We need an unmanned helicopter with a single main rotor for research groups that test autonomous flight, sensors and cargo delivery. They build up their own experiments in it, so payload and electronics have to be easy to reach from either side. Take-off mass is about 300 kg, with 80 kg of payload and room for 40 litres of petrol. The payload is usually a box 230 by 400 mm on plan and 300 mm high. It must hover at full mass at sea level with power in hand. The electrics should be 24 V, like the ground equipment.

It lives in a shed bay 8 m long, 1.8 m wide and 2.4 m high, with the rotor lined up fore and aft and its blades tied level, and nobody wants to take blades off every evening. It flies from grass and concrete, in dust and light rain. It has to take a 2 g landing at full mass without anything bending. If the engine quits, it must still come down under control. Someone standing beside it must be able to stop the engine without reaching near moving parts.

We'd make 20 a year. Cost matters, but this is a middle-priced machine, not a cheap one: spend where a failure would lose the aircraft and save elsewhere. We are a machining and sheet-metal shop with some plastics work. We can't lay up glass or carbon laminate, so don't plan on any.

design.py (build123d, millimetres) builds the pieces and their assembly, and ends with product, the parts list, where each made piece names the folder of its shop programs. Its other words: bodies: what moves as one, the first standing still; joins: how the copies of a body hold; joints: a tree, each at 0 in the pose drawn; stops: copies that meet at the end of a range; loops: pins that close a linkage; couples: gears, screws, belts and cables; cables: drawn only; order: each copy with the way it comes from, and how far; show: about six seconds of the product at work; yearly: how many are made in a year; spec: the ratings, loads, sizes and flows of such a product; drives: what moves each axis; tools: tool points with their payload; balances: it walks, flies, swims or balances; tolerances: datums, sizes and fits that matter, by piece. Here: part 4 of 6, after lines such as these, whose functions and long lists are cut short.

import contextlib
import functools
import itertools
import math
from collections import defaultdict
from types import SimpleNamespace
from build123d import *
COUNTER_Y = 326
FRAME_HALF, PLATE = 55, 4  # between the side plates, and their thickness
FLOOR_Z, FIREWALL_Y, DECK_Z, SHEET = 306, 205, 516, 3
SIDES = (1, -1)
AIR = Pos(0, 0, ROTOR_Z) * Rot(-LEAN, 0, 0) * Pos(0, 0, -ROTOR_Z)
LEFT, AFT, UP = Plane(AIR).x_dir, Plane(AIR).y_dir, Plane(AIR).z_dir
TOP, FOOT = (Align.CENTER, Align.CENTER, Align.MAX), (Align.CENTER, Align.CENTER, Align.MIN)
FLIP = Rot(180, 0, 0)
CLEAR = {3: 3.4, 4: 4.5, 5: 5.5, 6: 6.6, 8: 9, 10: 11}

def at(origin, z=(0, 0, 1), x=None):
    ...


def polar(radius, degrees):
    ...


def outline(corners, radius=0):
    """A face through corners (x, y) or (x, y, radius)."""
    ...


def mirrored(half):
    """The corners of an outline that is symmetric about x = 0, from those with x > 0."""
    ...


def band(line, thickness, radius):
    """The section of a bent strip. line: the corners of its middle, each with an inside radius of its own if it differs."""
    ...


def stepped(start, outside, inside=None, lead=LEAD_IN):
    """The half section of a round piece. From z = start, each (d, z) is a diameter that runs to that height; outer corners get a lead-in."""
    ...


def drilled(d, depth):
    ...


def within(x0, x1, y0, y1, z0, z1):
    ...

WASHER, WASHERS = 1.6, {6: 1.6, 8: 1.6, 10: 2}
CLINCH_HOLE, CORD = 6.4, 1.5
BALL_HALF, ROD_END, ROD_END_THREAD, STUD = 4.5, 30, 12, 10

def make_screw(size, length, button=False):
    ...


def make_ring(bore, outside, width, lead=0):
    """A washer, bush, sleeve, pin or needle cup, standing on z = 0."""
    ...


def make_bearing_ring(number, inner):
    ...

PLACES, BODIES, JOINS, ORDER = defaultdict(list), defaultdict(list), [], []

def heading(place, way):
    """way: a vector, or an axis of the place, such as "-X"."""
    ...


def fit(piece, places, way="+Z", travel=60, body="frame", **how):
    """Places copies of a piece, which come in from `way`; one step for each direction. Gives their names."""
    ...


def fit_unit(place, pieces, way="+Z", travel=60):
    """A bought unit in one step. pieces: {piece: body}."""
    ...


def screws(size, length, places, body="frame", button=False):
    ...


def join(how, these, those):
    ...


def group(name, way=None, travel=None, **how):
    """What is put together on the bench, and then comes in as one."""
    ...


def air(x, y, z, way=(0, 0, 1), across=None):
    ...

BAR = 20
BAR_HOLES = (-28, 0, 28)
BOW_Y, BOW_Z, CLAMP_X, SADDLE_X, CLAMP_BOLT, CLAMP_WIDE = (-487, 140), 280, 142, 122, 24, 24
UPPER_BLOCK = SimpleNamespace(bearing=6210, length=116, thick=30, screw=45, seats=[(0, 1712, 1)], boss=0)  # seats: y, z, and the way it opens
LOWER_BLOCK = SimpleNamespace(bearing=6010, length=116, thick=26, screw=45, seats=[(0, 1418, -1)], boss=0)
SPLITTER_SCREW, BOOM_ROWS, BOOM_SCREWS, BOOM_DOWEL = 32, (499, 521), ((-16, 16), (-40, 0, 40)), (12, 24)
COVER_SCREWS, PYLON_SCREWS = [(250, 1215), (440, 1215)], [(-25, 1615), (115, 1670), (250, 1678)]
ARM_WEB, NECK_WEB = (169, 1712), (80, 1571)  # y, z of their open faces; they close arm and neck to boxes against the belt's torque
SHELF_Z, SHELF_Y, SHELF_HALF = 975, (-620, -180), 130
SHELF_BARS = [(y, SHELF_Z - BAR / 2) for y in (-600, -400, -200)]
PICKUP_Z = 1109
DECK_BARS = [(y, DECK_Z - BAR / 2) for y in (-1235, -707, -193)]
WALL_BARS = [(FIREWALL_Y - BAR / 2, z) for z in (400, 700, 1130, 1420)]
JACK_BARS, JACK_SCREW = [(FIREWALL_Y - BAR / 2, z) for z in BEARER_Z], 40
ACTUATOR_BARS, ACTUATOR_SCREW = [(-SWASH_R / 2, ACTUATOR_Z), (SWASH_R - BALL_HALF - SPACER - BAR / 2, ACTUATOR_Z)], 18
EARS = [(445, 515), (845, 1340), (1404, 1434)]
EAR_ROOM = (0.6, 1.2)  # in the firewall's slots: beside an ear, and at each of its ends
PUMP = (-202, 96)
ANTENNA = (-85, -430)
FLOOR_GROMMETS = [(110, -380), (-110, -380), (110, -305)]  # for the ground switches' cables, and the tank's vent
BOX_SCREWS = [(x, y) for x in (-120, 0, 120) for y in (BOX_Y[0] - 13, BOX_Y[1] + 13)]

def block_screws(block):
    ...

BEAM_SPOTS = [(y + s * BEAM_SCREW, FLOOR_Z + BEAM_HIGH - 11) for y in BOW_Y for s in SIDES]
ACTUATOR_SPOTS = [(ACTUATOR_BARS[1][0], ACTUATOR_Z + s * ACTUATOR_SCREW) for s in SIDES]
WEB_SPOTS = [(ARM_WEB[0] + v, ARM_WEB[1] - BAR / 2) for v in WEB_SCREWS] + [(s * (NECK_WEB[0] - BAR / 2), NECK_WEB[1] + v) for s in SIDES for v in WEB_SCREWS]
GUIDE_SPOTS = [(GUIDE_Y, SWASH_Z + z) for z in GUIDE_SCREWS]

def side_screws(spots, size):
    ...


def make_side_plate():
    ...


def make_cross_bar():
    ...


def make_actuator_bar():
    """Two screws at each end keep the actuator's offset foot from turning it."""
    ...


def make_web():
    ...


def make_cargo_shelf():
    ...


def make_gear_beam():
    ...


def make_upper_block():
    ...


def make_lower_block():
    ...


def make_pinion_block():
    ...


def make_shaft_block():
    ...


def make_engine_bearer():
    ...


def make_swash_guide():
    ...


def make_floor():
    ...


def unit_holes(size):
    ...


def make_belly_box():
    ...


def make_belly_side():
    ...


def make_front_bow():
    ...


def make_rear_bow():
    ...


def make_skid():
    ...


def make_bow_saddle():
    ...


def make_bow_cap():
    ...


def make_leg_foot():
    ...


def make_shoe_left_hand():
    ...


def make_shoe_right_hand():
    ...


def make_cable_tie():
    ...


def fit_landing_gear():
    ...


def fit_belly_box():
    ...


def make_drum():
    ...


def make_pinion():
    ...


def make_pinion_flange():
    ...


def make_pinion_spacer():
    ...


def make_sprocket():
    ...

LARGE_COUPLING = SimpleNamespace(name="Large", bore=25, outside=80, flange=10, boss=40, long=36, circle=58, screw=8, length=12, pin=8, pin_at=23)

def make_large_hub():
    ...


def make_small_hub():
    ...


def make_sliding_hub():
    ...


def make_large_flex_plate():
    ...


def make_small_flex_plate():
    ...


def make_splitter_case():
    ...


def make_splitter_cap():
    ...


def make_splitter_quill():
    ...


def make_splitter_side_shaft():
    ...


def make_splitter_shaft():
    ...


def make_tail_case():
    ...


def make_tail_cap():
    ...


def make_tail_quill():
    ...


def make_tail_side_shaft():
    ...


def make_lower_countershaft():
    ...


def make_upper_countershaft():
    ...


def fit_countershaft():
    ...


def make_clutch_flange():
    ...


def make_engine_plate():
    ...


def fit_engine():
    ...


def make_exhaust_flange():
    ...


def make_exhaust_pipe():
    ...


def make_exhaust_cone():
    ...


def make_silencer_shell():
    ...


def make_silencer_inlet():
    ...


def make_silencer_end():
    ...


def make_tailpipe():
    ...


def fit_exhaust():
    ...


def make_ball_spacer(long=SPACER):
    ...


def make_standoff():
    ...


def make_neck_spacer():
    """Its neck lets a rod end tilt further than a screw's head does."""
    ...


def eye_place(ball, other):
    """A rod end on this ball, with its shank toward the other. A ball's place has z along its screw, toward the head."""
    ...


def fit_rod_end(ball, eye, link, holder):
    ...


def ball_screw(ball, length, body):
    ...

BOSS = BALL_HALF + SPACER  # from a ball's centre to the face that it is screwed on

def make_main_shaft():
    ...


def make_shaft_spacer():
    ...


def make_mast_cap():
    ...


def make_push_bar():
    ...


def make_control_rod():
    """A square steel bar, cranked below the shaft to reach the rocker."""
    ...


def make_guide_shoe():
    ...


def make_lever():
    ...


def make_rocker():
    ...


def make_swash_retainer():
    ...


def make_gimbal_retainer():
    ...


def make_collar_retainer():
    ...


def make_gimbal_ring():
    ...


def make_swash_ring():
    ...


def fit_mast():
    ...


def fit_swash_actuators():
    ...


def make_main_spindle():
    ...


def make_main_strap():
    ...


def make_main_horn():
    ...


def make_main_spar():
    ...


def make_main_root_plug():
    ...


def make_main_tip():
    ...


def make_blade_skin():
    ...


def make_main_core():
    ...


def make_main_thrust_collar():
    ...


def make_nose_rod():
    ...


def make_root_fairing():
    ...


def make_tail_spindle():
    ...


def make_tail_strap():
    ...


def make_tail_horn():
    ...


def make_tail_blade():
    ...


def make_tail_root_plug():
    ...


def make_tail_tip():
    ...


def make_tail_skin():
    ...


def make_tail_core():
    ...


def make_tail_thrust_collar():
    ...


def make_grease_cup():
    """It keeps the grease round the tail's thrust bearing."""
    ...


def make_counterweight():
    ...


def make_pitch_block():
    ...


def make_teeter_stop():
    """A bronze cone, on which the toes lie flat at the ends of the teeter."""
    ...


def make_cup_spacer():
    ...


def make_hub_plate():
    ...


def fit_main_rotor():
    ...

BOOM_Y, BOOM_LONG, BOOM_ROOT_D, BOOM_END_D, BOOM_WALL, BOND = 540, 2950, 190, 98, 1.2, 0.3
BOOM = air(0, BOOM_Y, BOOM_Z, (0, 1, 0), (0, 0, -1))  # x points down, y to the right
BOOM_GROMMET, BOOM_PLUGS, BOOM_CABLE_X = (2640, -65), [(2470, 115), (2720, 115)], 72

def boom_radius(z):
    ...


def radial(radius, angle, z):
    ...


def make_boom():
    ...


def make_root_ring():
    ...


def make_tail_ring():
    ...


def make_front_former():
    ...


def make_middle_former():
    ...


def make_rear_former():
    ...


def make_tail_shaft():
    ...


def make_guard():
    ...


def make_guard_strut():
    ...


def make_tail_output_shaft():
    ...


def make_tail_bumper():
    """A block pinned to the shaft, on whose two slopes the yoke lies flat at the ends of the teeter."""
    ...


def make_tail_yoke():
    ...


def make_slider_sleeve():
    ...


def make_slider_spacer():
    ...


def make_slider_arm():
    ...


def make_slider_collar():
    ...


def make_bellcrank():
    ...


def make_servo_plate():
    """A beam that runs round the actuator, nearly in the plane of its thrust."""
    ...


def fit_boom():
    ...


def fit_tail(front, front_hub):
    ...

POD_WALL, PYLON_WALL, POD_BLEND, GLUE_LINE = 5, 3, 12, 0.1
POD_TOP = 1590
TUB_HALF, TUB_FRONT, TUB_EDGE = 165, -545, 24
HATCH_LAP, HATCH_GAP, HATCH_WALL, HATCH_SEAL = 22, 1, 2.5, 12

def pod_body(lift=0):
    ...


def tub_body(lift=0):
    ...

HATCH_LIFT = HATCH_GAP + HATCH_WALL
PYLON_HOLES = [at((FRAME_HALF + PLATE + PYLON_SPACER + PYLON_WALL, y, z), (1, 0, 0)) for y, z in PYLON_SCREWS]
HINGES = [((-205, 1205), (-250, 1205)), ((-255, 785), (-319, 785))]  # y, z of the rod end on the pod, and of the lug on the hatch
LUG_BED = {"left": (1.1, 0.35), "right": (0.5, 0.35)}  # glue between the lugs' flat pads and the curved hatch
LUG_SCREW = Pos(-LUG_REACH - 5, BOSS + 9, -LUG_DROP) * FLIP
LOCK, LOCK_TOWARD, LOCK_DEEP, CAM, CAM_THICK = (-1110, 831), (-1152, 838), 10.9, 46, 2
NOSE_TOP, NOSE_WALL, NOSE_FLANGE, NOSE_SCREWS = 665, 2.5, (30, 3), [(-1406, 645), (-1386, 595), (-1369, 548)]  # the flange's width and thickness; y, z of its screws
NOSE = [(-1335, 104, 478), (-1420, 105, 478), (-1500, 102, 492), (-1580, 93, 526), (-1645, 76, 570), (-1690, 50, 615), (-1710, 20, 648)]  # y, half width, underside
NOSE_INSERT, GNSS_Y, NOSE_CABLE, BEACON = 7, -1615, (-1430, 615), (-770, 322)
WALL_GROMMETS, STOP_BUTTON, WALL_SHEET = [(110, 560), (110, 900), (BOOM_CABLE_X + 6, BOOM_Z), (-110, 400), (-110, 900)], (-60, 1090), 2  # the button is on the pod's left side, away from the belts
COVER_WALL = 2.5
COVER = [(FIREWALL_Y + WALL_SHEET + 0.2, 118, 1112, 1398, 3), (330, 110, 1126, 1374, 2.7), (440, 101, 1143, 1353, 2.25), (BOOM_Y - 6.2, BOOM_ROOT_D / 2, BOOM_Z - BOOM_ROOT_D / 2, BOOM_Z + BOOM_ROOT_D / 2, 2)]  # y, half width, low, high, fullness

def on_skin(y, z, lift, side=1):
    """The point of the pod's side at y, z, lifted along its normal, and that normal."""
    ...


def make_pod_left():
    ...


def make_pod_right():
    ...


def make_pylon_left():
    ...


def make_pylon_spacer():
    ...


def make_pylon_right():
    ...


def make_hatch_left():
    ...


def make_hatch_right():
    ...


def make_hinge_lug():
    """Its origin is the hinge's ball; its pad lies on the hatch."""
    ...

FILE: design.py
def make_lock_cam():
    with BuildPart() as cam:
        with BuildSketch():
            with Locations((CAM / 2 - 4, 0)):
                SlotOverall(CAM + 8, 16)
            Rectangle(7.2, 7.2, mode=Mode.SUBTRACT)
        extrude(amount=-CAM_THICK)
    return cam.part


def full_section(y, half, low, high, n, flat_top=False):
    """An outline across y, between an ellipse (n = 2) and a rectangle."""
    middle = high - min(0.3 * (high - low), 30) if flat_top else (low + high) / 2
    points = []
    for k in range(32):
        c, s = polar(1, 360 * (k + 0.5) / 32)
        power = 2 / (5 if flat_top and s > 0 else n)
        points.append(Vector(half * math.copysign(abs(c) ** power, c), y, middle + (high - middle if s > 0 else low - middle) * abs(s) ** power))
    return Wire([Edge.make_spline(points, periodic=True, parameters=list(range(33)))])


def nose_screws(lift, sides=SIDES):
    return [at(*on_skin(*spot, lift, side)) for side in sides for spot in NOSE_SCREWS]


def make_nose_insert():
    """Its flange lies on the pod's inside"""
    with BuildPart() as insert:
        revolve(stepped(0.5 - POD_WALL, [(NOSE_INSERT, 0), (11, 3)], [(5, 3)], 0.3), Axis.Z)
    return insert.part


def make_nose():
    outside = Solid.make_loft([full_section(y, half, low, NOSE_TOP + 1, 2.3, True) for y, half, low in NOSE])
    room = Solid.make_loft([full_section(y + 2 * (k > 0) - (k == 0), half - NOSE_WALL - 0.3 * k, low + NOSE_WALL + 0.3 * k, NOSE_TOP - NOSE_WALL, 2.3, True) for k, (y, half, low) in enumerate(NOSE[:-1])])
    pod, (wide, thick), (root, half, low) = pod_body(0.1) & within(0, 400, -1800, -1100, 300, 800), NOSE_FLANGE, NOSE[0]
    flange = Solid.extrude(Face(full_section(root + 50, half + wide, low - wide / 3, NOSE_TOP + wide, 2.3, True)), (0, -200, 0)) & pod_body(thick) & within(0, 200, -1800, -1200, 400, NOSE_TOP)
    with BuildPart() as nose:
        add(outside & within(-200, 200, -1800, -1300, 400, NOSE_TOP))
        add([flange, mirror(flange, Plane.YZ, mode=Mode.PRIVATE)])
        add(room, mode=Mode.SUBTRACT)
        for side in (pod, mirror(pod, Plane.YZ, mode=Mode.PRIVATE)):
            add(side, mode=Mode.SUBTRACT)
        with Locations(*nose_screws(thick + 1)):
            drilled(CLEAR[5], thick + 2)
        with Locations((0, GNSS_Y, NOSE_TOP)):
            drilled(12.4, 6)
    return nose.part


def make_firewall():
    rim = ((pod_body() + tub_body()) & within(0, 400, 0, FIREWALL_Y, FLOOR_Z, POD_TOP)).faces().filter_by(Plane.XZ).sort_by(Axis.Y)[-1].edges().filter_by(GeomType.BSPLINE).sort_by(SortBy.LENGTH)[-1]
    side = sorted([(round(p.X, 2), round(p.Z, 2)) for p in rim.positions([k / 30 for k in range(31)])], key=lambda p: p[1])
    with BuildPart() as wall:
        with BuildSketch(Plane.XZ.offset(-FIREWALL_Y)):
            with BuildLine():
                Polyline((0, FLOOR_Z), (TUB_HALF, FLOOR_Z), side[0])
                Spline(*side)
                mirror(about=Plane.YZ)
            make_face()
            for low, high in EARS:
                with Locations(*[(s * (FRAME_HALF + PLATE / 2), (low + high) / 2) for s in SIDES]):
                    Rectangle(PLATE + 2 * EAR_ROOM[0], high - low + 2 * EAR_ROOM[1], mode=Mode.SUBTRACT)
            with Locations(*[(x, z) for _, z in WALL_BARS + JACK_BARS for x in BAR_HOLES[::2]]):
                Circle(CLEAR[6] / 2, mode=Mode.SUBTRACT)
            with Locations(*WALL_GROMMETS):
                Circle(13, mode=Mode.SUBTRACT)
        extrude(amount=-WALL_SHEET)
    return wall.part


@functools.cache
def make_cover_left():
    outside = Solid.make_loft([full_section(*row) for row in COVER])
    room = Solid.make_loft([full_section(y + (k == 3) - (k == 0), half - COVER_WALL, low + COVER_WALL, high - COVER_WALL, n) for k, (y, half, low, high, n) in enumerate(COVER)])
    inside = Solid.make_loft([full_section(y, half - 1, low + 1, high - 1, n) for y, half, low, high, n in COVER])
    spots = [at((FRAME_HALF + PLATE, y, z), (-1, 0, 0)) for y, z in COVER_SCREWS]
    with BuildPart() as cover:
        add(outside & within(0.2, 200, 0, 600, 1000, 1500))
        add(room, mode=Mode.SUBTRACT)
        add([inside & (spot * Cylinder(8, 80, align=TOP, mode=Mode.PRIVATE)) for spot in spots])
        add(within(-1, FRAME_HALF + PLATE + 1.5, 0, 420, 1000, 1200), mode=Mode.SUBTRACT)
        with Locations((0, COUNTER_Y, 1500)):
            drilled(LARGE_COUPLING.outside + 12, 200)
        with Locations(*spots):
            drilled(CLEAR[4], 5)
            with Locations((0, 0, -5)):
                drilled(11, 80)
    return cover.part


def make_cover_right():
    return mirror(make_cover_left(), Plane.YZ)


def make_satellite_antenna():
    with BuildPart() as antenna:
        revolve(stepped(-14, [(12, 0), (84, 11)], lead=0), Axis.Z)
        fillet(antenna.edges().sort_by(Axis.Z)[-1], 8)
    return antenna.part


def make_beacon():
    with BuildPart() as beacon:
        revolve(stepped(-8, [(9.6, 0), (30, 4), (14, 26), (26, 58)], lead=0), Axis.Z)
        fillet(beacon.edges().sort_by(Axis.Z)[-1], 12)
    return beacon.part


def make_rod_antenna():
    with BuildPart() as antenna:
        revolve(stepped(-16, [(10, 0), (22, 14), (8, 105)]), Axis.Z)
    return antenna.part


def make_stop_button():
    with BuildPart() as button:
        revolve(stepped(-13, [(22, 0), (29.5, 11), (18, 20), (40, 39)], lead=0), Axis.Z)
        fillet(button.edges().sort_by(Axis.Z)[-1], 9)
    return button.part


def make_stop_contacts():
    with BuildPart() as block:
        Cylinder(14, 5, align=TOP)
        with Locations((0, 0, -5)):
            Box(30, 38, 41, align=TOP)
        drilled(22, 13)
    return block.part


def hinge_places(k, side):
    """The foot of the rod end on the pod, and the lug's place, which has the ball at its origin."""
    (foot, normal), (pad, up) = on_skin(*HINGES[k][0], 0.1, side), on_skin(*HINGES[k][1], HATCH_LIFT, side)
    ball = foot + normal * ROD_END
    aft = ball - pad
    return AIR * at(foot, normal), AIR * at(ball, up, aft - up * aft.dot(up))


def lock_place(side):
    (spot, normal), toward = on_skin(*LOCK, HATCH_LIFT + 0.1, side), on_skin(*LOCK_TOWARD, HATCH_LIFT, side)[0]
    return AIR * at(spot, normal, toward - spot - normal * (toward - spot).dot(normal))


def fit_hatch(side, hand):
    body, lock = f"{hand} hatch", lock_place(side)
    hinges = [hinge_places(k, side) for k in range(2)]
    balls = [lug * at((0, 0, 0), (0, -1, 0)) for _, lug in hinges]
    for (foot, _), ball in zip(hinges, balls):
        fit_rod_end(ball, eye_place(ball, foot), "frame", body)
        fit("Washer M6", foot * Pos(0, 0, -POD_WALL - 0.2) * FLIP, travel=10)
        screws(6, 16, [foot * Pos(0, 0, -POD_WALL - 0.2 - WASHER) * FLIP], button=True)
    with group(body, LEFT * side, 60):
        hatch = fit(f"Hatch {hand}", AIR, body=body)
        join("glue", fit(f"Hatch seal {hand}", AIR, LEFT * -side, 120, body), hatch)
        join("glue", fit("Hinge lug", [lug for _, lug in hinges], body=body), hatch)
        screws(5, 10, [lug * LUG_SCREW * Pos(0, 0, HATCH_WALL + bed) for (_, lug), bed in zip(hinges, LUG_BED[hand])], body, True)
        fit_unit(lock, {"Lock barrel": body, "Lock plug": f"{hand} lock"})
        fit("Lock ring nut", lock * Pos(0, 0, -HATCH_WALL - 0.3) * FLIP, body=body)
    for ball, (_, lug) in zip(balls, hinges):
        fit("Ball spacer", ball * Pos(0, 0, -BOSS), heading(lug, "+Z"), 30, body)
        ball_screw(ball, 25, body)
    fit("Lock cam", lock * Pos(0, 0, -LOCK_DEEP), "-Z", body=f"{hand} lock")
    fit("Washer M4", lock * Pos(0, 0, -LOCK_DEEP - CAM_THICK) * FLIP, body=f"{hand} lock")
    screws(4, 6, [lock * Pos(0, 0, -LOCK_DEEP - CAM_THICK - 1) * FLIP], f"{hand} lock", True)


STOP_PLACE = AIR * at(*on_skin(*STOP_BUTTON, 0))


def fit_skins():
    halves = []
    for side, hand in zip(SIDES, ("left", "right")):
        with group(f"{hand} side", LEFT * side, 400):
            halves += fit(f"Pod {hand}", AIR)
            join("press", fit("Nose insert", [AIR * p * FLIP for p in nose_screws(-POD_WALL - 0.25, [side])], travel=10), halves[-1])
            if side > 0:
                fit("Stop button", STOP_PLACE)
                fit("Stop contacts", STOP_PLACE * Pos(0, 0, -POD_WALL - 0.15), "-Z")
            fit_hatch(side, hand)
        join("glue", halves[-1:] * 2, ["Floor-1", "Firewall-1"])
        posts = [air(side * (FRAME_HALF + PLATE), y, z, (side, 0, 0)) for y, z in PYLON_SCREWS]
        with group(f"{hand} pylon", LEFT * side, 100):
            cowl = fit(f"Pylon {hand}", AIR)
            join("glue", fit("Pylon spacer", posts, "-Z"), cowl)
        screws(4, 16, [air(side * p.position.X, p.position.Y, p.position.Z, (side, 0, 0)) for p in PYLON_HOLES], button=True)
        fit(f"Cover {hand}", AIR, LEFT * side, 150)
        screws(4, 10, [air(side * (FRAME_HALF + PLATE + 5), y, z, (side, 0, 0)) for y, z in COVER_SCREWS])
    join("glue", *halves)
    with group("nose", -AFT, 150):
        nose = fit("Nose", AIR)
        join("glue", fit("Satellite antenna", air(0, GNSS_Y, NOSE_TOP)), nose)
    screws(5, 16, [AIR * p for p in nose_screws(NOSE_FLANGE[1])], button=True)
    join("glue", fit("Beacon", AIR * at(*on_skin(*BEACON, 0.1, -1))), halves[1])


# ---------------------------------------------------------------- Deck: tank, battery, avionics and boards

TANK, TANK_Y, TANK_WALL, TANK_EDGE, TANK_STRAPS = (400, 496, 250), -450, 4, 30, (-580, -320)
FILLER_AT, SENDER_AT, SENDER_D, TANK_OUTLET, WAIST = (110, 0), (-110, 0), 24, (-110, 40), 6
TANK_WAIST = (TANK[0] - 2 * WAIST, 0, TANK[2] - WAIST)
BATTERY, BATTERY_Y = (220, 160, 150), -1135
BATTERY_STOPS = [(x, BATTERY_Y + s * (BATTERY[1] / 2 + 4.5)) for x in (-80, 80) for s in SIDES]  # screw heads that keep it from sliding
COMPUTER, COMPUTER_AT, RADIO, RADIO_AT = (150, 110, 55), (-95, -980), (130, 90, 35), (100, -972)
RECEIVER, RECEIVER_AT = (90, 56, 30), (-112, -894)  # for the hand-held stop; it hangs under the deck
ISOLATOR = SimpleNamespace(d=15, high=15, stud=8, thread=6)  # four keep the engine's shake from the computer's inertial sensors
BOARD, BOARD_THICK, BOARDS_AT, BOARD_POST = (140, 90), 1.6, [(95, -814), (-95, -814)], 10
BOARD_TOP = DECK_Z + SHEET + BOARD_POST + BOARD_THICK
LOOM_Z = BOARD_TOP + 14
POWER_PLUGS = {"battery": (-48, -34), "alternator": (-27, -34), "computer": (-6, -34), "engine board": (10, -34), "radio": (22, -34), "beacon": (33, -34), "altimeter": (49, -34),
               **{name: (24 * k - 48, 34) for k, name in enumerate(("swash actuator 1", "swash actuator 2", "swash actuator 3", "tail actuator", "throttle"))}}
ENGINE_PLUGS = {"commands": (-33, -34), "stop": (18, -34), "supply": (46, -34), "pump": (-52, 34), "pickup": (-40, 34), "receiver": (-28, 34), "engine": (-17, 34), "level": (7, 34), **{f"switch {k + 1}": (19 + 11 * k, 34) for k in range(4)}}
LEADS = {3: ["beacon"], 4: ["radio", "altimeter", "pump", "pickup", "receiver", "level"], 5: ["computer", "engine board", "supply", "tail actuator", "throttle", *[f"switch {k + 1}" for k in range(4)]],
         6: ["battery", "alternator", "commands", "stop", *[f"swash actuator {k + 1}" for k in range(3)]], 7: ["engine"]}  # the plugs by their cables' diameters
HOOD, HOOD_WALL, HOOD_SCREWS, HOOD_SEAL, POLE = (340, 100, 42), 2.5, (-20, 20), 2, 3.6  # one cover shuts both boards in
LOOM_SLOT, LOOM_SLOTS = (80, 44, 16), [(s * 110, -735) for s in SIDES]
BOARD_HOLES = [(s * (BOARD[0] / 2 - 5), t * (BOARD[1] / 2 - 5)) for s in SIDES for t in SIDES]
DECK_TOP, STRAP_WIDE, STRAP_THICK, STRAP_FOOT, PAD = DECK_Z + SHEET, 25, 0.8, 11, (200, 20, 3)
BREAKERS = {"Master breaker": (8, -985), "Starter breaker": (8, -905)}
BREAKER_BASE, BREAKER_STUD, BREAKER_SCREWS = 20, (26, 38), [(s * 16, s * 29) for s in SIDES]
PUMP_D, PUMP_HIGH = 62, 150


def strap_line(size, edge):
    x, z = size[0] / 2 + STRAP_THICK / 2 + 0.5, size[2] + STRAP_THICK / 2 + 0.75 * PAD[2]  # it squeezes its pad by a quarter
    return mirrored([(x + STRAP_FOOT + 10, STRAP_THICK / 2, 2), (x, STRAP_THICK / 2, 2), (x, z, edge)])[::-1]


def strap_holes(size, ys):
    return [(s * (size[0] / 2 + STRAP_FOOT), y) for s in SIDES for y in ys]

DECK_NUTS = [*strap_holes(TANK_WAIST, TANK_STRAPS), *strap_holes(BATTERY, [BATTERY_Y]), *BATTERY_STOPS, *[(0, BOARDS_AT[0][1] + y) for y in HOOD_SCREWS],
             *[(x + u, y + v) for x, y in BREAKERS.values() for u, v in BREAKER_SCREWS]]


def make_strap_pad():
    with BuildPart() as pad:
        Box(*PAD, align=TOP)
    return pad.part


def hold_down(size, edge):
    with BuildPart() as part:
        with BuildSketch(Plane.XZ):
            add(band(strap_line(size, edge), STRAP_THICK, 2))
        extrude(amount=STRAP_WIDE / 2, both=True)
        with Locations(*[(x, y, STRAP_THICK) for x, y in strap_holes(size, [0])]):
            drilled(CLEAR[5], STRAP_THICK)
    return part.part


def make_tank_strap():
    return hold_down(TANK_WAIST, TANK_EDGE)


def make_battery_strap():
    return hold_down(BATTERY, 4)


def rounded_box(size, y, inset):
    with BuildPart() as box:
        with Locations((0, y, TANK[2] / 2)):
            Box(*[side - 2 * inset for side in size])
        fillet(box.edges(), TANK_EDGE - inset)
    return box.part


def tank_body(inset=0):
    """Three bulges, with a waist for each strap."""
    middle = TANK_STRAPS[1] - TANK_STRAPS[0] - 24
    end = (TANK[1] - middle) / 2 - 24
    bulges = [rounded_box((TANK[0], long, TANK[2]), y, inset) for long, y in ((middle, 0), *[(end, s * (TANK[1] - end) / 2) for s in SIDES])]
    core = rounded_box((TANK[0] - 2 * WAIST, TANK[1] - 60, TANK[2] - 2 * WAIST), 0, inset)
    with BuildPart() as body:
        add([core, *bulges])
    return body.part


def make_tank():
    outside, room = tank_body(), tank_body(TANK_WALL)
    with BuildPart() as tank:
        add(outside - room)
        with Locations((*FILLER_AT, TANK[2])):
            drilled(50, TANK_WALL + 1)
        with Locations((*SENDER_AT, TANK[2])):
            drilled(SENDER_D, TANK_WALL + 1)
        with Locations(at((TANK_OUTLET[0], TANK[1] / 2, TANK_OUTLET[1]), (0, 1, 0))):
            drilled(12, TANK_WALL + 1)
    return tank.part


def make_tank_cleat():
    with BuildPart() as cleat:
        Box(2 * FRAME_HALF, BAR, BAR, align=FOOT)
        with Locations(*[(x, 0, BAR) for x in BAR_HOLES[::2]]):
            drilled(CLEAR[6], BAR)
    return cleat.part


def make_filler_cap():
    with BuildPart() as cap:
        revolve(stepped(-16, [(50, 0), (66, 18)], lead=1.5), Axis.Z)
    return cap.part


def make_tank_outlet():
    with BuildPart() as outlet:
        revolve(stepped(-10, [(12, 0), (20, 4), (8, 22)], [(5, 22)]), Axis.Z)
    return outlet.part


def make_battery():
    with BuildPart() as battery:
        with BuildSketch(Plane.XZ), Locations((0, BATTERY[2] / 2)):
            RectangleRounded(BATTERY[0], BATTERY[2], 4)
        extrude(amount=BATTERY[1] / 2, both=True)
        with Locations(*[(s * 60, 55, BATTERY[2]) for s in SIDES]):
            Cylinder(8, 14, align=FOOT)
    return battery.part


@functools.cache
def make_unit(size):
    """A finned case with four M4 holes underneath and a round plug toward +y."""
    with BuildPart() as unit:
        with BuildSketch():
            RectangleRounded(*size[:2], 5)
        extrude(amount=size[2])
        with Locations((0, 0, size[2])), GridLocations(12, 0, int(size[0] / 12) - 2, 1):
            Box(7, size[1] - 20, 10, mode=Mode.SUBTRACT)
        with Locations(*[at((x, y, 0), (0, 0, -1)) for x, y in unit_holes(size)]):
            drilled(4, 9)
        with Locations(at((0, size[1] / 2, size[2] / 2), (0, 1, 0))):
            Cylinder(12, 24, align=FOOT)
    return unit.part


def make_isolator():
    with BuildPart() as isolator:
        revolve(stepped(0, [(ISOLATOR.d, ISOLATOR.high), (4, ISOLATOR.high + ISOLATOR.stud)]), Axis.Z)
        with Locations(FLIP):
            drilled(4, ISOLATOR.thread)
    return isolator.part


def make_breaker():
    with BuildPart() as breaker:
        with BuildSketch():
            RectangleRounded(48, 74, 6)
        extrude(amount=BREAKER_BASE)
        with BuildSketch():
            RectangleRounded(44, 32, 4)
        extrude(amount=44)
        with Locations(*[(0, s * BREAKER_STUD[0]) for s in SIDES]):
            Cylinder(3.2, BREAKER_STUD[1], align=FOOT)
        with Locations(*[(x, y, BREAKER_BASE) for x, y in BREAKER_SCREWS]):
            drilled(CLEAR[5], BREAKER_BASE)
    return breaker.part


def make_fuel_pump():
    with BuildPart() as pump:
        revolve(stepped(0, [(PUMP_D - 16, 10), (PUMP_D, PUMP_HIGH - 22), (PUMP_D + 3, PUMP_HIGH - 8), (44, PUMP_HIGH)], lead=1.5), Axis.Z)
        with Locations(*[(0, s * 13, PUMP_HIGH) for s in SIDES]):
            Cylinder(4, 16, align=FOOT)
        with Locations(FLIP):
            drilled(8, 12)
    return pump.part


def make_pickup():
    with BuildPart() as pickup:
        revolve(stepped(LARGE_COUPLING.boss / 2 + 1.5 - FRAME_HALF - PLATE, [(8, 0), (14, 6), (8, 20)]), Axis.Z)
    return pickup.part


def make_board_post():
    with BuildPart() as post:
        with BuildSketch():
            RegularPolygon(2.75, 6, major_radius=False)
        extrude(amount=BOARD_POST)
        Cylinder(1.5, 6, align=TOP)
        with Locations((0, 0, BOARD_POST)):
            drilled(3, 6)
    return post.part


def bare_board():
    with BuildPart() as board:
        with BuildSketch():
            RectangleRounded(*BOARD, 3)
            with Locations(*BOARD_HOLES):
                Circle(1.6, mode=Mode.SUBTRACT)
        extrude(amount=BOARD_THICK)
    return board.part


def make_power_board():
    return bare_board()


def make_engine_board():
    return bare_board()


def plug_spot(plug):
    k = 0 if plug in POWER_PLUGS else 1
    return [a + b for a, b in zip(BOARDS_AT[k], (POWER_PLUGS, ENGINE_PLUGS)[k][plug])]


def make_board_cover():
    long, wide, high = HOOD
    with BuildPart() as cover:
        with BuildSketch():
            RectangleRounded(long, wide, 6)
        extrude(amount=high)
        offset(amount=-HOOD_WALL, openings=cover.faces().sort_by(Axis.Z)[0])
        with Locations(*[(0, y, high) for y in HOOD_SCREWS]):
            Cylinder(6, high, align=TOP)
            drilled(CLEAR[5], high)
        with BuildSketch(Plane.XY.offset(high)), GridLocations(2 * BOARDS_AT[0][0], 2 * ENGINE_PLUGS["pump"][1], 2, 2):  # the plugs pass here
            RectangleRounded(BOARD[0] - 18, 14, 3)
        extrude(amount=-HOOD_WALL, mode=Mode.SUBTRACT)
    return cover.part


def make_cable_seal():
    """A rubber sheet over the cover's windows, which grips each cable."""
    with BuildPart() as seal:
        with BuildSketch():
            with Locations((0, BOARDS_AT[0][1])):
                RectangleRounded(HOOD[0] - 8, HOOD[1] - 4, 4)
                SlotCenterToCenter(HOOD_SCREWS[1] - HOOD_SCREWS[0], 16, rotation=90, mode=Mode.SUBTRACT)
            for d, plugs in LEADS.items():
                with Locations(*[tuple(plug_spot(plug)) for plug in plugs]):
                    Circle(d / 2, mode=Mode.SUBTRACT)
            with Locations(tuple(plug_spot("battery"))):
                SlotCenterToCenter(2 * POLE, 6.2, mode=Mode.SUBTRACT)
        extrude(amount=HOOD_SEAL)
    return seal.part


def make_slot_grommet():
    long, wide, corner = LOOM_SLOT
    with BuildPart() as grommet:
        for z, high, grow, mode in ((-1.5, 1.5, 1.5, Mode.ADD), (0, SHEET, 0, Mode.ADD), (SHEET, 1.5, 3, Mode.ADD), (-1.5, SHEET + 3, -1.5, Mode.SUBTRACT)):
            with BuildSketch(Plane.XY.offset(z)):
                RectangleRounded(long + 2 * grow, wide + 2 * grow, corner + grow)
            extrude(amount=high, mode=mode)
    return grommet.part


def make_level_sender():
    with BuildPart() as sender:
        revolve(stepped(15 - TANK[2], [(12, -14), (SENDER_D, 0), (50, 14)], lead=1), Axis.Z)
    return sender.part


def make_deck():
    front, rear = DECK_BARS[0][0] - 15, DECK_BARS[2][0] + 13
    with BuildPart() as deck:
        with BuildSketch():
            add(outline(mirrored([(130, front), (178, -1040), (178, -740), (232, -660), (232, rear)]), 12))
            with Locations(*[(x, y) for y, _ in DECK_BARS for x in BAR_HOLES[::2]]):
                Circle(CLEAR[6] / 2, mode=Mode.SUBTRACT)
            with Locations(*DECK_NUTS):
                Circle(CLINCH_HOLE / 2, mode=Mode.SUBTRACT)
            with Locations(*[(x + u, y + v) for size, (x, y) in ((COMPUTER, COMPUTER_AT), (RADIO, RADIO_AT), (RECEIVER, RECEIVER_AT)) for u, v in unit_holes(size)]):
                Circle(CLEAR[4] / 2, mode=Mode.SUBTRACT)
            with Locations(*[(x + u, y + v) for x, y in BOARDS_AT for u, v in BOARD_HOLES]):
                Circle(3 / 2, mode=Mode.SUBTRACT)
            with Locations((0, TANK_Y)), GridLocations(135, 150, 3, 3):
                Circle(38, mode=Mode.SUBTRACT)
            with Locations(*LOOM_SLOTS):
                RectangleRounded(*LOOM_SLOT, mode=Mode.SUBTRACT)
        extrude(amount=SHEET)
    return deck.part


def fit_deck():
    def on_deck(x, y):
        return air(x, y, DECK_TOP, across=(1, 0, 0))

    def strap_down(piece, size, y, name):
        with group(name, UP, size[2] + 10):
            part = fit(piece, on_deck(0, y))
            join("glue", fit("Strap pad", on_deck(0, y) * Pos(0, 0, size[2] + 0.75 * PAD[2]), "-Z"), part)
    with group("deck", UP, 100):
        deck = fit("Deck", air(0, 0, DECK_Z, across=(1, 0, 0)))
        join("press", fit("Clinch nut M5", [air(x, y, DECK_Z, (0, 0, -1)) for x, y in DECK_NUTS], travel=10), deck)
        for piece, spot in BREAKERS.items():
            fit(piece, on_deck(*spot))
            screws(5, 25, [on_deck(*spot) * Pos(x, y, BREAKER_BASE) for x, y in BREAKER_SCREWS])
        fit("Stop receiver", air(*RECEIVER_AT, DECK_Z, (0, 0, -1), (-1, 0, 0)))
        screws(4, 10, [on_deck(*RECEIVER_AT) * Pos(x, y) for x, y in unit_holes(RECEIVER)], button=True)
        with group("computer", UP, 60):
            fit("Flight computer", on_deck(*COMPUTER_AT) * Pos(0, 0, ISOLATOR.high))
            fit("Isolator", [on_deck(*COMPUTER_AT) * Pos(x, y) for x, y in unit_holes(COMPUTER)], "-Z", 10)
        fit("Radio modem", on_deck(*RADIO_AT))
        for size, spot, length in ((COMPUTER, COMPUTER_AT, 8), (RADIO, RADIO_AT, 10)):
            screws(4, length, [on_deck(*spot) * Pos(x, y, -SHEET) * FLIP for x, y in unit_holes(size)], button=True)
        for piece, spot in zip(("Power board", "Engine board"), BOARDS_AT):
            fit("Board post", [on_deck(*spot) * Pos(x, y) for x, y in BOARD_HOLES])
            fit(piece, on_deck(*spot) * Pos(0, 0, BOARD_POST))
            screws(3, 6, [on_deck(*spot) * Pos(x, y, BOARD_POST + BOARD_THICK) for x, y in BOARD_HOLES])
        join("snap", fit("Slot grommet", [air(x, y, DECK_Z, across=(1, 0, 0)) for x, y in LOOM_SLOTS]), deck)
        hood = on_deck(0, BOARDS_AT[0][1])
        cover = fit("Board cover", hood)
        join("glue", fit("Cable seal", on_deck(0, 0) * Pos(0, 0, HOOD[2])), cover)
        screws(5, 50, [hood * Pos(0, y, HOOD[2]) for y in HOOD_SCREWS])
    screws(6, 16, [on_deck(x, DECK_BARS[0][0]) for x in BAR_HOLES[::2]], button=True)
    fit("Tank cleat", [on_deck(0, y) for y, _ in DECK_BARS[1:]])
    screws(6, 35, [on_deck(x, y) * Pos(0, 0, BAR) for y, _ in DECK_BARS[1:] for x in BAR_HOLES[::2]])
    with group("tank", LEFT, 450):
        tank = fit("Tank", on_deck(0, TANK_Y))
        join("press", fit("Filler cap", on_deck(0, TANK_Y) * Pos(*FILLER_AT, TANK[2])), tank)  # its lever swells it in the hole
        join("press", fit("Level sender", on_deck(0, TANK_Y) * Pos(*SENDER_AT, TANK[2]), travel=TANK[2]), tank)
        join("weld", fit("Tank outlet", on_deck(0, TANK_Y) * at((TANK_OUTLET[0], TANK[1] / 2, TANK_OUTLET[1]), (0, 1, 0))), tank)
        for k, y in enumerate(TANK_STRAPS):
            strap_down("Tank strap", TANK_WAIST, y, f"tank strap {k + 1}")
    screws(5, 8, [on_deck(x, y) for x, y in BATTERY_STOPS])
    fit("Battery", on_deck(0, BATTERY_Y))
    strap_down("Battery strap", BATTERY, BATTERY_Y, "battery strap")
    feet = [on_deck(x, y) * Pos(0, 0, STRAP_THICK) for x, y in strap_holes(TANK_WAIST, TANK_STRAPS) + strap_holes(BATTERY, [BATTERY_Y])]
    fit("Washer M5", feet, travel=10)
    screws(5, 8, [p * Pos(0, 0, 1) for p in feet], button=True)
    fit("Cargo shelf", air(0, 0, SHELF_Z, across=(1, 0, 0)))
    screws(6, 16, [air(x, y, SHELF_Z + SHEET) for y, _ in SHELF_BARS for x in BAR_HOLES[::2]], button=True)


# ---------------------------------------------------------------- The whole, in its order

def fit_frame():
    fit("Side plate", air(FRAME_HALF, 0, 0, across=(1, 0, 0)))
    fit("Gear beam", [air(0, y, FLOOR_Z, across=(1, 0, 0)) for y in BOW_Y], "-Z")
    fit("Cross bar", [air(0, y, z, across=(1, 0, 0)) for y, z in DECK_BARS + SHELF_BARS] + [air(0, *ACTUATOR_BARS[0], (0, 1, 0), (1, 0, 0))], "-X")
    fit("Actuator bar", air(0, *ACTUATOR_BARS[1], (0, 1, 0), (1, 0, 0)), "-X")
    fit_mast()
    fit("Web", [air(0, *ARM_WEB, across=(1, 0, 0)), *[air(0, s * NECK_WEB[0], NECK_WEB[1], (0, s, 0), (1, 0, 0)) for s in SIDES]], "-X", 120)
    fit("Side plate", air(-FRAME_HALF - PLATE, 0, 0, across=(1, 0, 0)), "-X", 200)
    side_screws(BEAM_SPOTS + block_screws(UPPER_BLOCK) + block_screws(LOWER_BLOCK), 8)
    side_screws(DECK_BARS + SHELF_BARS + ACTUATOR_SPOTS + GUIDE_SPOTS + WEB_SPOTS, 6)
    fit_swash_actuators()
    fit("Cross bar", [air(0, y, z, (0, 1, 0), (1, 0, 0)) for y, z in WALL_BARS + JACK_BARS], travel=220)
    side_screws(WALL_BARS + JACK_BARS, 6)
    with group("floor", -UP, 60):
        floor = fit("Floor", air(0, 0, FLOOR_Z, across=(1, 0, 0)))
        join("snap", fit("Grommet 26x3", [air(x, y, FLOOR_Z - SHEET) for x, y in FLOOR_GROMMETS]), floor)
        join("press", fit("Clinch nut M5", [air(x, y, FLOOR_Z) for x, y in BOX_SCREWS], travel=10), floor)
        fit("Rod antenna", air(*ANTENNA, FLOOR_Z - SHEET, (0, 0, -1)))
        fit("Lock nut M10", air(*ANTENNA, FLOOR_Z))
    fit_landing_gear()
    fit_belly_box()
    with group("firewall", AFT, 340):
        wall = fit("Firewall", AIR)
        join("snap", fit("Grommet 26x2", [air(x, FIREWALL_Y, z, (0, 1, 0)) for x, z in WALL_GROMMETS]), wall)
    screws(6, 16, [air(x, FIREWALL_Y + WALL_SHEET, z, (0, 1, 0)) for _, z in WALL_BARS for x in BAR_HOLES[::2]], button=True)


fit_frame()
FRONT_COUPLING = fit_countershaft()
fit("Rotor pickup", air(-FRAME_HALF - PLATE, COUNTER_Y, PICKUP_Z, (-1, 0, 0)))
fit_engine()
fit_boom()
COLLAR_BALL = fit_tail(*FRONT_COUPLING)
join("snap", fit("Grommet 12x1", BOOM * radial(boom_radius(BOOM_GROMMET[0]) - BOOM_WALL - 0.3, BOOM_GROMMET[1], BOOM_GROMMET[0])), "Boom-1")
join("snap", fit("Hole plug", [BOOM * radial(boom_radius(z) - BOOM_WALL - 0.3, a, z) for z, a in BOOM_PLUGS]), "Boom-1")
fit_exhaust()
fit_deck()
fit_skins()
fit("Fuel pump", air(*PUMP, FLOOR_Z), -LEFT)
screws(8, 12, [air(*PUMP, FLOOR_Z - SHEET, (0, 0, -1))], button=True)
fit_main_rotor()


if __name__ == "__main__":
    assembly = Compound(children=[
        *[place * piece for piece in [make_side_plate()] for place in PLACES["Side plate"]],  # Side plate
        *[place * piece for piece in [make_gear_beam()] for place in PLACES["Gear beam"]],  # Gear beam
        *[place * piece for piece in [make_cross_bar()] for place in PLACES["Cross bar"]],  # Cross bar
        *[place * piece for piece in [make_actuator_bar()] for place in PLACES["Actuator bar"]],  # Actuator bar
        *[place * piece for piece in [make_main_shaft()] for place in PLACES["Main shaft"]],  # Main shaft
        *[place * piece for piece in [make_upper_block()] for place in PLACES["Upper block"]],  # Upper block
        *[place * piece for piece in [make_shaft_spacer()] for place in PLACES["Shaft spacer"]],  # Shaft spacer
        *[place * piece for piece in [make_lower_block()] for place in PLACES["Lower block"]],  # Lower block
        *[place * piece for piece in [make_drum()] for place in PLACES["Drum"]],  # Drum
        *[place * piece for piece in [make_teeter_stop()] for place in PLACES["Teeter stop"]],  # Teeter stop
        *[place * piece for piece in [make_control_rod()] for place in PLACES["Control rod"]],  # Control rod
        *[place * piece for piece in [make_push_bar()] for place in PLACES["Push bar"]],  # Push bar
        *[place * piece for piece in [make_guide_shoe()] for place in PLACES["Guide shoe"]],  # Guide shoe
        *[place * piece for piece in [make_mast_cap()] for place in PLACES["Mast cap"]],  # Mast cap
        *[place * piece for piece in [make_lever()] for place in PLACES["Lever"]],  # Lever
        *[place * piece for piece in [make_rocker()] for place in PLACES["Rocker"]],  # Rocker
        *[place * piece for piece in [make_gimbal_ring()] for place in PLACES["Gimbal ring"]],  # Gimbal ring
        *[place * piece for piece in [make_swash_ring()] for place in PLACES["Swash ring"]],  # Swash ring
        *[place * piece for piece in [make_swash_retainer()] for place in PLACES["Swash retainer"]],  # Swash retainer
        *[place * piece for piece in [make_gimbal_retainer()] for place in PLACES["Gimbal retainer"]],  # Gimbal retainer
        *[place * piece for piece in [make_swash_guide()] for place in PLACES["Swash guide"]],  # Swash guide
        *[place * piece for piece in [make_web()] for place in PLACES["Web"]],  # Web
        *[place * piece for piece in [make_ball_spacer()] for place in PLACES["Ball spacer"]],  # Ball spacer
        *[place * piece for piece in [make_standoff()] for place in PLACES["Standoff"]],  # Standoff
        *[place * piece for piece in [make_neck_spacer()] for place in PLACES["Neck spacer"]],  # Neck spacer
        *[place * piece for piece in [make_floor()] for place in PLACES["Floor"]],  # Floor
        *[place * piece for piece in [make_skid()] for place in PLACES["Skid"]],  # Skid
        *[place * piece for piece in [make_shoe_right_hand()] for place in PLACES["Shoe right hand"]],  # Shoe right hand
        *[place * piece for piece in [make_shoe_left_hand()] for place in PLACES["Shoe left hand"]],  # Shoe left hand
        *[place * piece for piece in [make_front_bow()] for place in PLACES["Front bow"]],  # Front bow
        *[place * piece for piece in [make_leg_foot()] for place in PLACES["Leg foot"]],  # Leg foot
        *[place * piece for piece in [make_rear_bow()] for place in PLACES["Rear bow"]],  # Rear bow
        *[place * piece for piece in [make_bow_saddle()] for place in PLACES["Bow saddle"]],  # Bow saddle
        *[place * piece for piece in [make_bow_cap()] for place in PLACES["Bow cap"]],  # Bow cap
        *[place * piece for piece in [make_belly_box()] for place in PLACES["Belly box"]],  # Belly box
        *[place * piece for piece in [make_belly_side()] for place in PLACES["Belly side"]],  # Belly side
        *[place * piece for piece in [make_firewall()] for place in PLACES["Firewall"]],  # Firewall
        *[place * piece for piece in [make_splitter_case()] for place in PLACES["Splitter case"]],  # Splitter case
        *[place * piece for piece in [make_splitter_shaft()] for place in PLACES["Splitter shaft"]],  # Splitter shaft
        *[place * piece for piece in [make_splitter_cap()] for place in PLACES["Splitter cap"]],  # Splitter cap
        *[place * piece for piece in [make_splitter_quill()] for place in PLACES["Splitter quill"]],  # Splitter quill
        *[place * piece for piece in [make_splitter_side_shaft()] for place in PLACES["Splitter side shaft"]],  # Splitter side shaft
        *[place * piece for piece in [make_large_flex_plate()] for place in PLACES["Large flex plate"]],  # Large flex plate
        *[place * piece for piece in [make_small_flex_plate()] for place in PLACES["Small flex plate"]],  # Small flex plate
        *[place * piece for piece in [make_small_hub()] for place in PLACES["Small hub"]],  # Small hub
        *[place * piece for piece in [make_sliding_hub()] for place in PLACES["Sliding hub"]],  # Sliding hub
        *[place * piece for piece in [make_large_hub()] for place in PLACES["Large hub"]],  # Large hub
        *[place * piece for piece in [make_lower_countershaft()] for place in PLACES["Lower countershaft"]],  # Lower countershaft
        *[place * piece for piece in [make_sprocket()] for place in PLACES["Sprocket"]],  # Sprocket
        *[place * piece for piece in [make_shaft_block()] for place in PLACES["Shaft block"]],  # Shaft block
        *[place * piece for piece in [make_upper_countershaft()] for place in PLACES["Upper countershaft"]],  # Upper countershaft
        *[place * piece for piece in [make_pinion_block()] for place in PLACES["Pinion block"]],  # Pinion block
        *[place * piece for piece in [make_pinion_spacer()] for place in PLACES["Pinion spacer"]],  # Pinion spacer
        *[place * piece for piece in [make_pinion_flange()] for place in PLACES["Pinion flange"]],  # Pinion flange
        *[place * piece for piece in [make_pinion()] for place in PLACES["Pinion"]],  # Pinion
        *[place * piece for piece in [make_engine_plate()] for place in PLACES["Engine plate"]],  # Engine plate
        *[place * piece for piece in [make_engine_bearer()] for place in PLACES["Engine bearer"]],  # Engine bearer
        *[place * piece for piece in [make_clutch_flange()] for place in PLACES["Clutch flange"]],  # Clutch flange
        *[place * piece for piece in [make_boom()] for place in PLACES["Boom"]],  # Boom
        *[place * piece for piece in [make_rear_former()] for place in PLACES["Rear former"]],  # Rear former
        *[place * piece for piece in [make_middle_former()] for place in PLACES["Middle former"]],  # Middle former
        *[place * piece for piece in [make_front_former()] for place in PLACES["Front former"]],  # Front former
        *[place * piece for piece in [make_root_ring()] for place in PLACES["Root ring"]],  # Root ring
        *[place * piece for piece in [make_tail_case()] for place in PLACES["Tail case"]],  # Tail case
        *[place * piece for piece in [make_tail_output_shaft()] for place in PLACES["Tail output shaft"]],  # Tail output shaft
        *[place * piece for piece in [make_tail_cap()] for place in PLACES["Tail cap"]],  # Tail cap
        *[place * piece for piece in [make_tail_quill()] for place in PLACES["Tail quill"]],  # Tail quill
        *[place * piece for piece in [make_tail_side_shaft()] for place in PLACES["Tail side shaft"]],  # Tail side shaft
        *[place * piece for piece in [make_tail_ring()] for place in PLACES["Tail ring"]],  # Tail ring
        *[place * piece for piece in [make_tail_shaft()] for place in PLACES["Tail shaft"]],  # Tail shaft
        *[place * piece for piece in [make_guard()] for place in PLACES["Guard"]],  # Guard
        *[place * piece for piece in [make_guard_strut()] for place in PLACES["Guard strut"]],  # Guard strut
        *[place * piece for piece in [make_slider_sleeve()] for place in PLACES["Slider sleeve"]],  # Slider sleeve
        *[place * piece for piece in [make_slider_collar()] for place in PLACES["Slider collar"]],  # Slider collar
        *[place * piece for piece in [make_collar_retainer()] for place in PLACES["Collar retainer"]],  # Collar retainer
        *[place * piece for piece in [make_slider_spacer()] for place in PLACES["Slider spacer"]],  # Slider spacer
        *[place * piece for piece in [make_slider_arm()] for place in PLACES["Slider arm"]],  # Slider arm
        *[place * piece for piece in [make_tail_bumper()] for place in PLACES["Tail bumper"]],  # Tail bumper
        *[place * piece for piece in [make_tail_yoke()] for place in PLACES["Tail yoke"]],  # Tail yoke
        *[place * piece for piece in [make_tail_thrust_collar()] for place in PLACES["Tail thrust collar"]],  # Tail thrust collar
        *[place * piece for piece in [make_grease_cup()] for place in PLACES["Grease cup"]],  # Grease cup
        *[place * piece for piece in [make_tail_spindle()] for place in PLACES["Tail spindle"]],  # Tail spindle
        *[place * piece for piece in [make_tail_strap()] for place in PLACES["Tail strap"]],  # Tail strap
        *[place * piece for piece in [make_tail_blade()] for place in PLACES["Tail blade"]],  # Tail blade
        *[place * piece for piece in [make_tail_root_plug()] for place in PLACES["Tail root plug"]],  # Tail root plug
        *[place * piece for piece in [make_tail_core()] for place in PLACES["Tail core"]],  # Tail core
        *[place * piece for piece in [make_tail_skin()] for place in PLACES["Tail skin"]],  # Tail skin
        *[place * piece for piece in [make_tail_tip()] for place in PLACES["Tail tip"]],  # Tail tip
        *[place * piece for piece in [make_tail_horn()] for place in PLACES["Tail horn"]],  # Tail horn
        *[place * piece for piece in [make_counterweight()] for place in PLACES["Counterweight"]],  # Counterweight
        *[place * piece for piece in [make_servo_plate()] for place in PLACES["Servo plate"]],  # Servo plate
        *[place * piece for piece in [make_bellcrank()] for place in PLACES["Bellcrank"]],  # Bellcrank
        *[place * piece for piece in [make_exhaust_flange()] for place in PLACES["Exhaust flange"]],  # Exhaust flange
        *[place * piece for piece in [make_exhaust_pipe()] for place in PLACES["Exhaust pipe"]],  # Exhaust pipe
        *[place * piece for piece in [make_exhaust_cone()] for place in PLACES["Exhaust cone"]],  # Exhaust cone
        *[place * piece for piece in [make_silencer_inlet()] for place in PLACES["Silencer inlet"]],  # Silencer inlet
        *[place * piece for piece in [make_silencer_shell()] for place in PLACES["Silencer shell"]],  # Silencer shell
        *[place * piece for piece in [make_silencer_end()] for place in PLACES["Silencer end"]],  # Silencer end
        *[place * piece for piece in [make_tailpipe()] for place in PLACES["Tailpipe"]],  # Tailpipe
        *[place * piece for piece in [make_deck()] for place in PLACES["Deck"]],  # Deck
        *[place * piece for piece in [make_power_board()] for place in PLACES["Power board"]],  # Power board
        *[place * piece for piece in [make_engine_board()] for place in PLACES["Engine board"]],  # Engine board
        *[place * piece for piece in [make_board_cover()] for place in PLACES["Board cover"]],  # Board cover
        *[place * piece for piece in [make_cable_seal()] for place in PLACES["Cable seal"]],  # Cable seal
        *[place * piece for piece in [make_tank_cleat()] for place in PLACES["Tank cleat"]],  # Tank cleat
        *[place * piece for piece in [make_tank()] for place in PLACES["Tank"]],  # Tank
        *[place * piece for piece in [make_tank_strap()] for place in PLACES["Tank strap"]],  # Tank strap
        *[place * piece for piece in [make_battery_strap()] for place in PLACES["Battery strap"]],  # Battery strap
        *[place * piece for piece in [make_cargo_shelf()] for place in PLACES["Cargo shelf"]],  # Cargo shelf
        *[place * piece for piece in [make_pod_left()] for place in PLACES["Pod left"]],  # Pod left
        *[place * piece for piece in [make_hatch_left()] for place in PLACES["Hatch left"]],  # Hatch left
        *[place * piece for piece in [make_hinge_lug()] for place in PLACES["Hinge lug"]],  # Hinge lug
        *[place * piece for piece in [make_lock_cam()] for place in PLACES["Lock cam"]],  # Lock cam
        *[place * piece for piece in [make_pylon_left()] for place in PLACES["Pylon left"]],  # Pylon left
        *[place * piece for piece in [make_pylon_spacer()] for place in PLACES["Pylon spacer"]],  # Pylon spacer
        *[place * piece for piece in [make_cover_left()] for place in PLACES["Cover left"]],  # Cover left
        *[place * piece for piece in [make_pod_right()] for place in PLACES["Pod right"]],  # Pod right
        *[place * piece for piece in [make_hatch_right()] for place in PLACES["Hatch right"]],  # Hatch right
        *[place * piece for piece in [make_pylon_right()] for place in PLACES["Pylon right"]],  # Pylon right
        *[place * piece for piece in [make_cover_right()] for place in PLACES["Cover right"]],  # Cover right
        *[place * piece for piece in [make_nose()] for place in PLACES["Nose"]],  # Nose
        *[place * piece for piece in [make_hub_plate()] for place in PLACES["Hub plate"]],  # Hub plate
        *[place * piece for piece in [make_pitch_block()] for place in PLACES["Pitch block"]],  # Pitch block
        *[place * piece for piece in [make_cup_spacer()] for place in PLACES["Cup spacer"]],  # Cup spacer
        *[place * piece for piece in [make_main_thrust_collar()] for place in PLACES["Main thrust collar"]],  # Main thrust collar
        *[place * piece for piece in [make_main_spindle()] for place in PLACES["Main spindle"]],  # Main spindle
        *[place * piece for piece in [make_main_strap()] for place in PLACES["Main strap"]],  # Main strap
        *[place * piece for piece in [make_main_spar()] for place in PLACES["Main spar"]],  # Main spar
        *[place * piece for piece in [make_main_root_plug()] for place in PLACES["Main root plug"]],  # Main root plug
        *[place * piece for piece in [make_blade_skin()] for place in PLACES["Blade skin"]],  # Blade skin
        *[place * piece for piece in [make_main_core()] for place in PLACES["Main core"]],  # Main core
        *[place * piece for piece in [make_nose_rod()] for place in PLACES["Nose rod"]],  # Nose rod
        *[place * piece for piece in [make_root_fairing()] for place in PLACES["Root fairing"]],  # Root fairing
        *[place * piece for piece in [make_main_tip()] for place in PLACES["Main tip"]],  # Main tip
        *[place * piece for piece in [make_main_horn()] for place in PLACES["Main horn"]],  # Main horn
        *[place * piece for piece in [make_battery()] for place in PLACES["Battery"]],  # Battery
        *[place * piece for piece in [make_beacon()] for place in PLACES["Beacon"]],  # Beacon
        *[place * piece for piece in [make_bearing_ring(6004, True)] for place in PLACES["Bearing 6004 inner"]],  # Bearing 6004 inner
        *[place * piece for piece in [make_bearing_ring(6004, False)] for place in PLACES["Bearing 6004 outer"]],  # Bearing 6004 outer
        *[place * piece for piece in [make_bearing_ring(6010, True)] for place in PLACES["Bearing 6010 inner"]],  # Bearing 6010 inner
        *[place * piece for piece in [make_bearing_ring(6010, False)] for place in PLACES["Bearing 6010 outer"]],  # Bearing 6010 outer
        *[place * piece for piece in [make_bearing_ring(6205, True)] for place in PLACES["Bearing 6205 inner"]],  # Bearing 6205 inner
        *[place * piece for piece in [make_bearing_ring(6205, False)] for place in PLACES["Bearing 6205 outer"]],  # Bearing 6205 outer
        *[place * piece for piece in [make_bearing_ring(6210, True)] for place in PLACES["Bearing 6210 inner"]],  # Bearing 6210 inner
        *[place * piece for piece in [make_bearing_ring(6210, False)] for place in PLACES["Bearing 6210 outer"]],  # Bearing 6210 outer
        *[place * piece for piece in [make_bearing_ring(6306, True)] for place in PLACES["Bearing 6306 inner"]],  # Bearing 6306 inner
        *[place * piece for piece in [make_bearing_ring(6306, False)] for place in PLACES["Bearing 6306 outer"]],  # Bearing 6306 outer
        *[place * piece for piece in [make_bearing_ring(6806, True)] for place in PLACES["Bearing 6806 inner"]],  # Bearing 6806 inner
        *[place * piece for piece in [make_bearing_ring(6806, False)] for place in PLACES["Bearing 6806 outer"]],  # Bearing 6806 outer
        *[place * piece for piece in [make_bearing_ring(6820, True)] for place in PLACES["Bearing 6820 inner"]],  # Bearing 6820 inner
        *[place * piece for piece in [make_bearing_ring(6820, False)] for place in PLACES["Bearing 6820 outer"]],  # Bearing 6820 outer
        *[place * piece for piece in [make_board_post()] for place in PLACES["Board post"]],  # Board post
        *[place * piece for piece in [make_ring(0, *BOOM_DOWEL, 0.8)] for place in PLACES["Boom dowel"]],  # Boom dowel
        *[place * piece for piece in [make_screw(3, 8, True)] for place in PLACES["Button screw M3x8"]],  # Button screw M3x8
        *[place * piece for piece in [make_screw(4, 10, True)] for place in PLACES["Button screw M4x10"]],  # Button screw M4x10
        *[place * piece for piece in [make_screw(4, 16, True)] for place in PLACES["Button screw M4x16"]],  # Button screw M4x16
        *[place * piece for piece in [make_screw(4, 6, True)] for place in PLACES["Button screw M4x6"]],  # Button screw M4x6
        *[place * piece for piece in [make_screw(4, 8, True)] for place in PLACES["Button screw M4x8"]],  # Button screw M4x8
        *[place * piece for piece in [make_screw(5, 10, True)] for place in PLACES["Button screw M5x10"]],  # Button screw M5x10
        *[place * piece for piece in [make_screw(5, 12, True)] for place in PLACES["Button screw M5x12"]],  # Button screw M5x12
        *[place * piece for piece in [make_screw(5, 16, True)] for place in PLACES["Button screw M5x16"]],  # Button screw M5x16
        *[place * piece for piece in [make_screw(5, 30, True)] for place in PLACES["Button screw M5x30"]],  # Button screw M5x30
        *[place * piece for piece in [make_screw(5, 8, True)] for place in PLACES["Button screw M5x8"]],  # Button screw M5x8
        *[place * piece for piece in [make_screw(6, 16, True)] for place in PLACES["Button screw M6x16"]],  # Button screw M6x16
        *[place * piece for piece in [make_screw(8, 12, True)] for place in PLACES["Button screw M8x12"]],  # Button screw M8x12
        *[place * piece for piece in [make_screw(8, 20, True)] for place in PLACES["Button screw M8x20"]],  # Button screw M8x20
        *[place * piece for piece in [make_cable_tie()] for place in PLACES["Cable tie"]],  # Cable tie
        *[place * piece for piece in [make_screw(10, 25)] for place in PLACES["Cap screw M10x25"]],  # Cap screw M10x25
        *[place * piece for piece in [make_screw(3, 6)] for place in PLACES["Cap screw M3x6"]],  # Cap screw M3x6
        *[place * piece for piece in [make_screw(4, 10)] for place in PLACES["Cap screw M4x10"]],  # Cap screw M4x10
        *[place * piece for piece in [make_screw(4, 20)] for place in PLACES["Cap screw M4x20"]],  # Cap screw M4x20
        *[place * piece for piece in [make_screw(5, 12)] for place in PLACES["Cap screw M5x12"]],  # Cap screw M5x12
        *[place * piece for piece in [make_screw(5, 14)] for place in PLACES["Cap screw M5x14"]],  # Cap screw M5x14
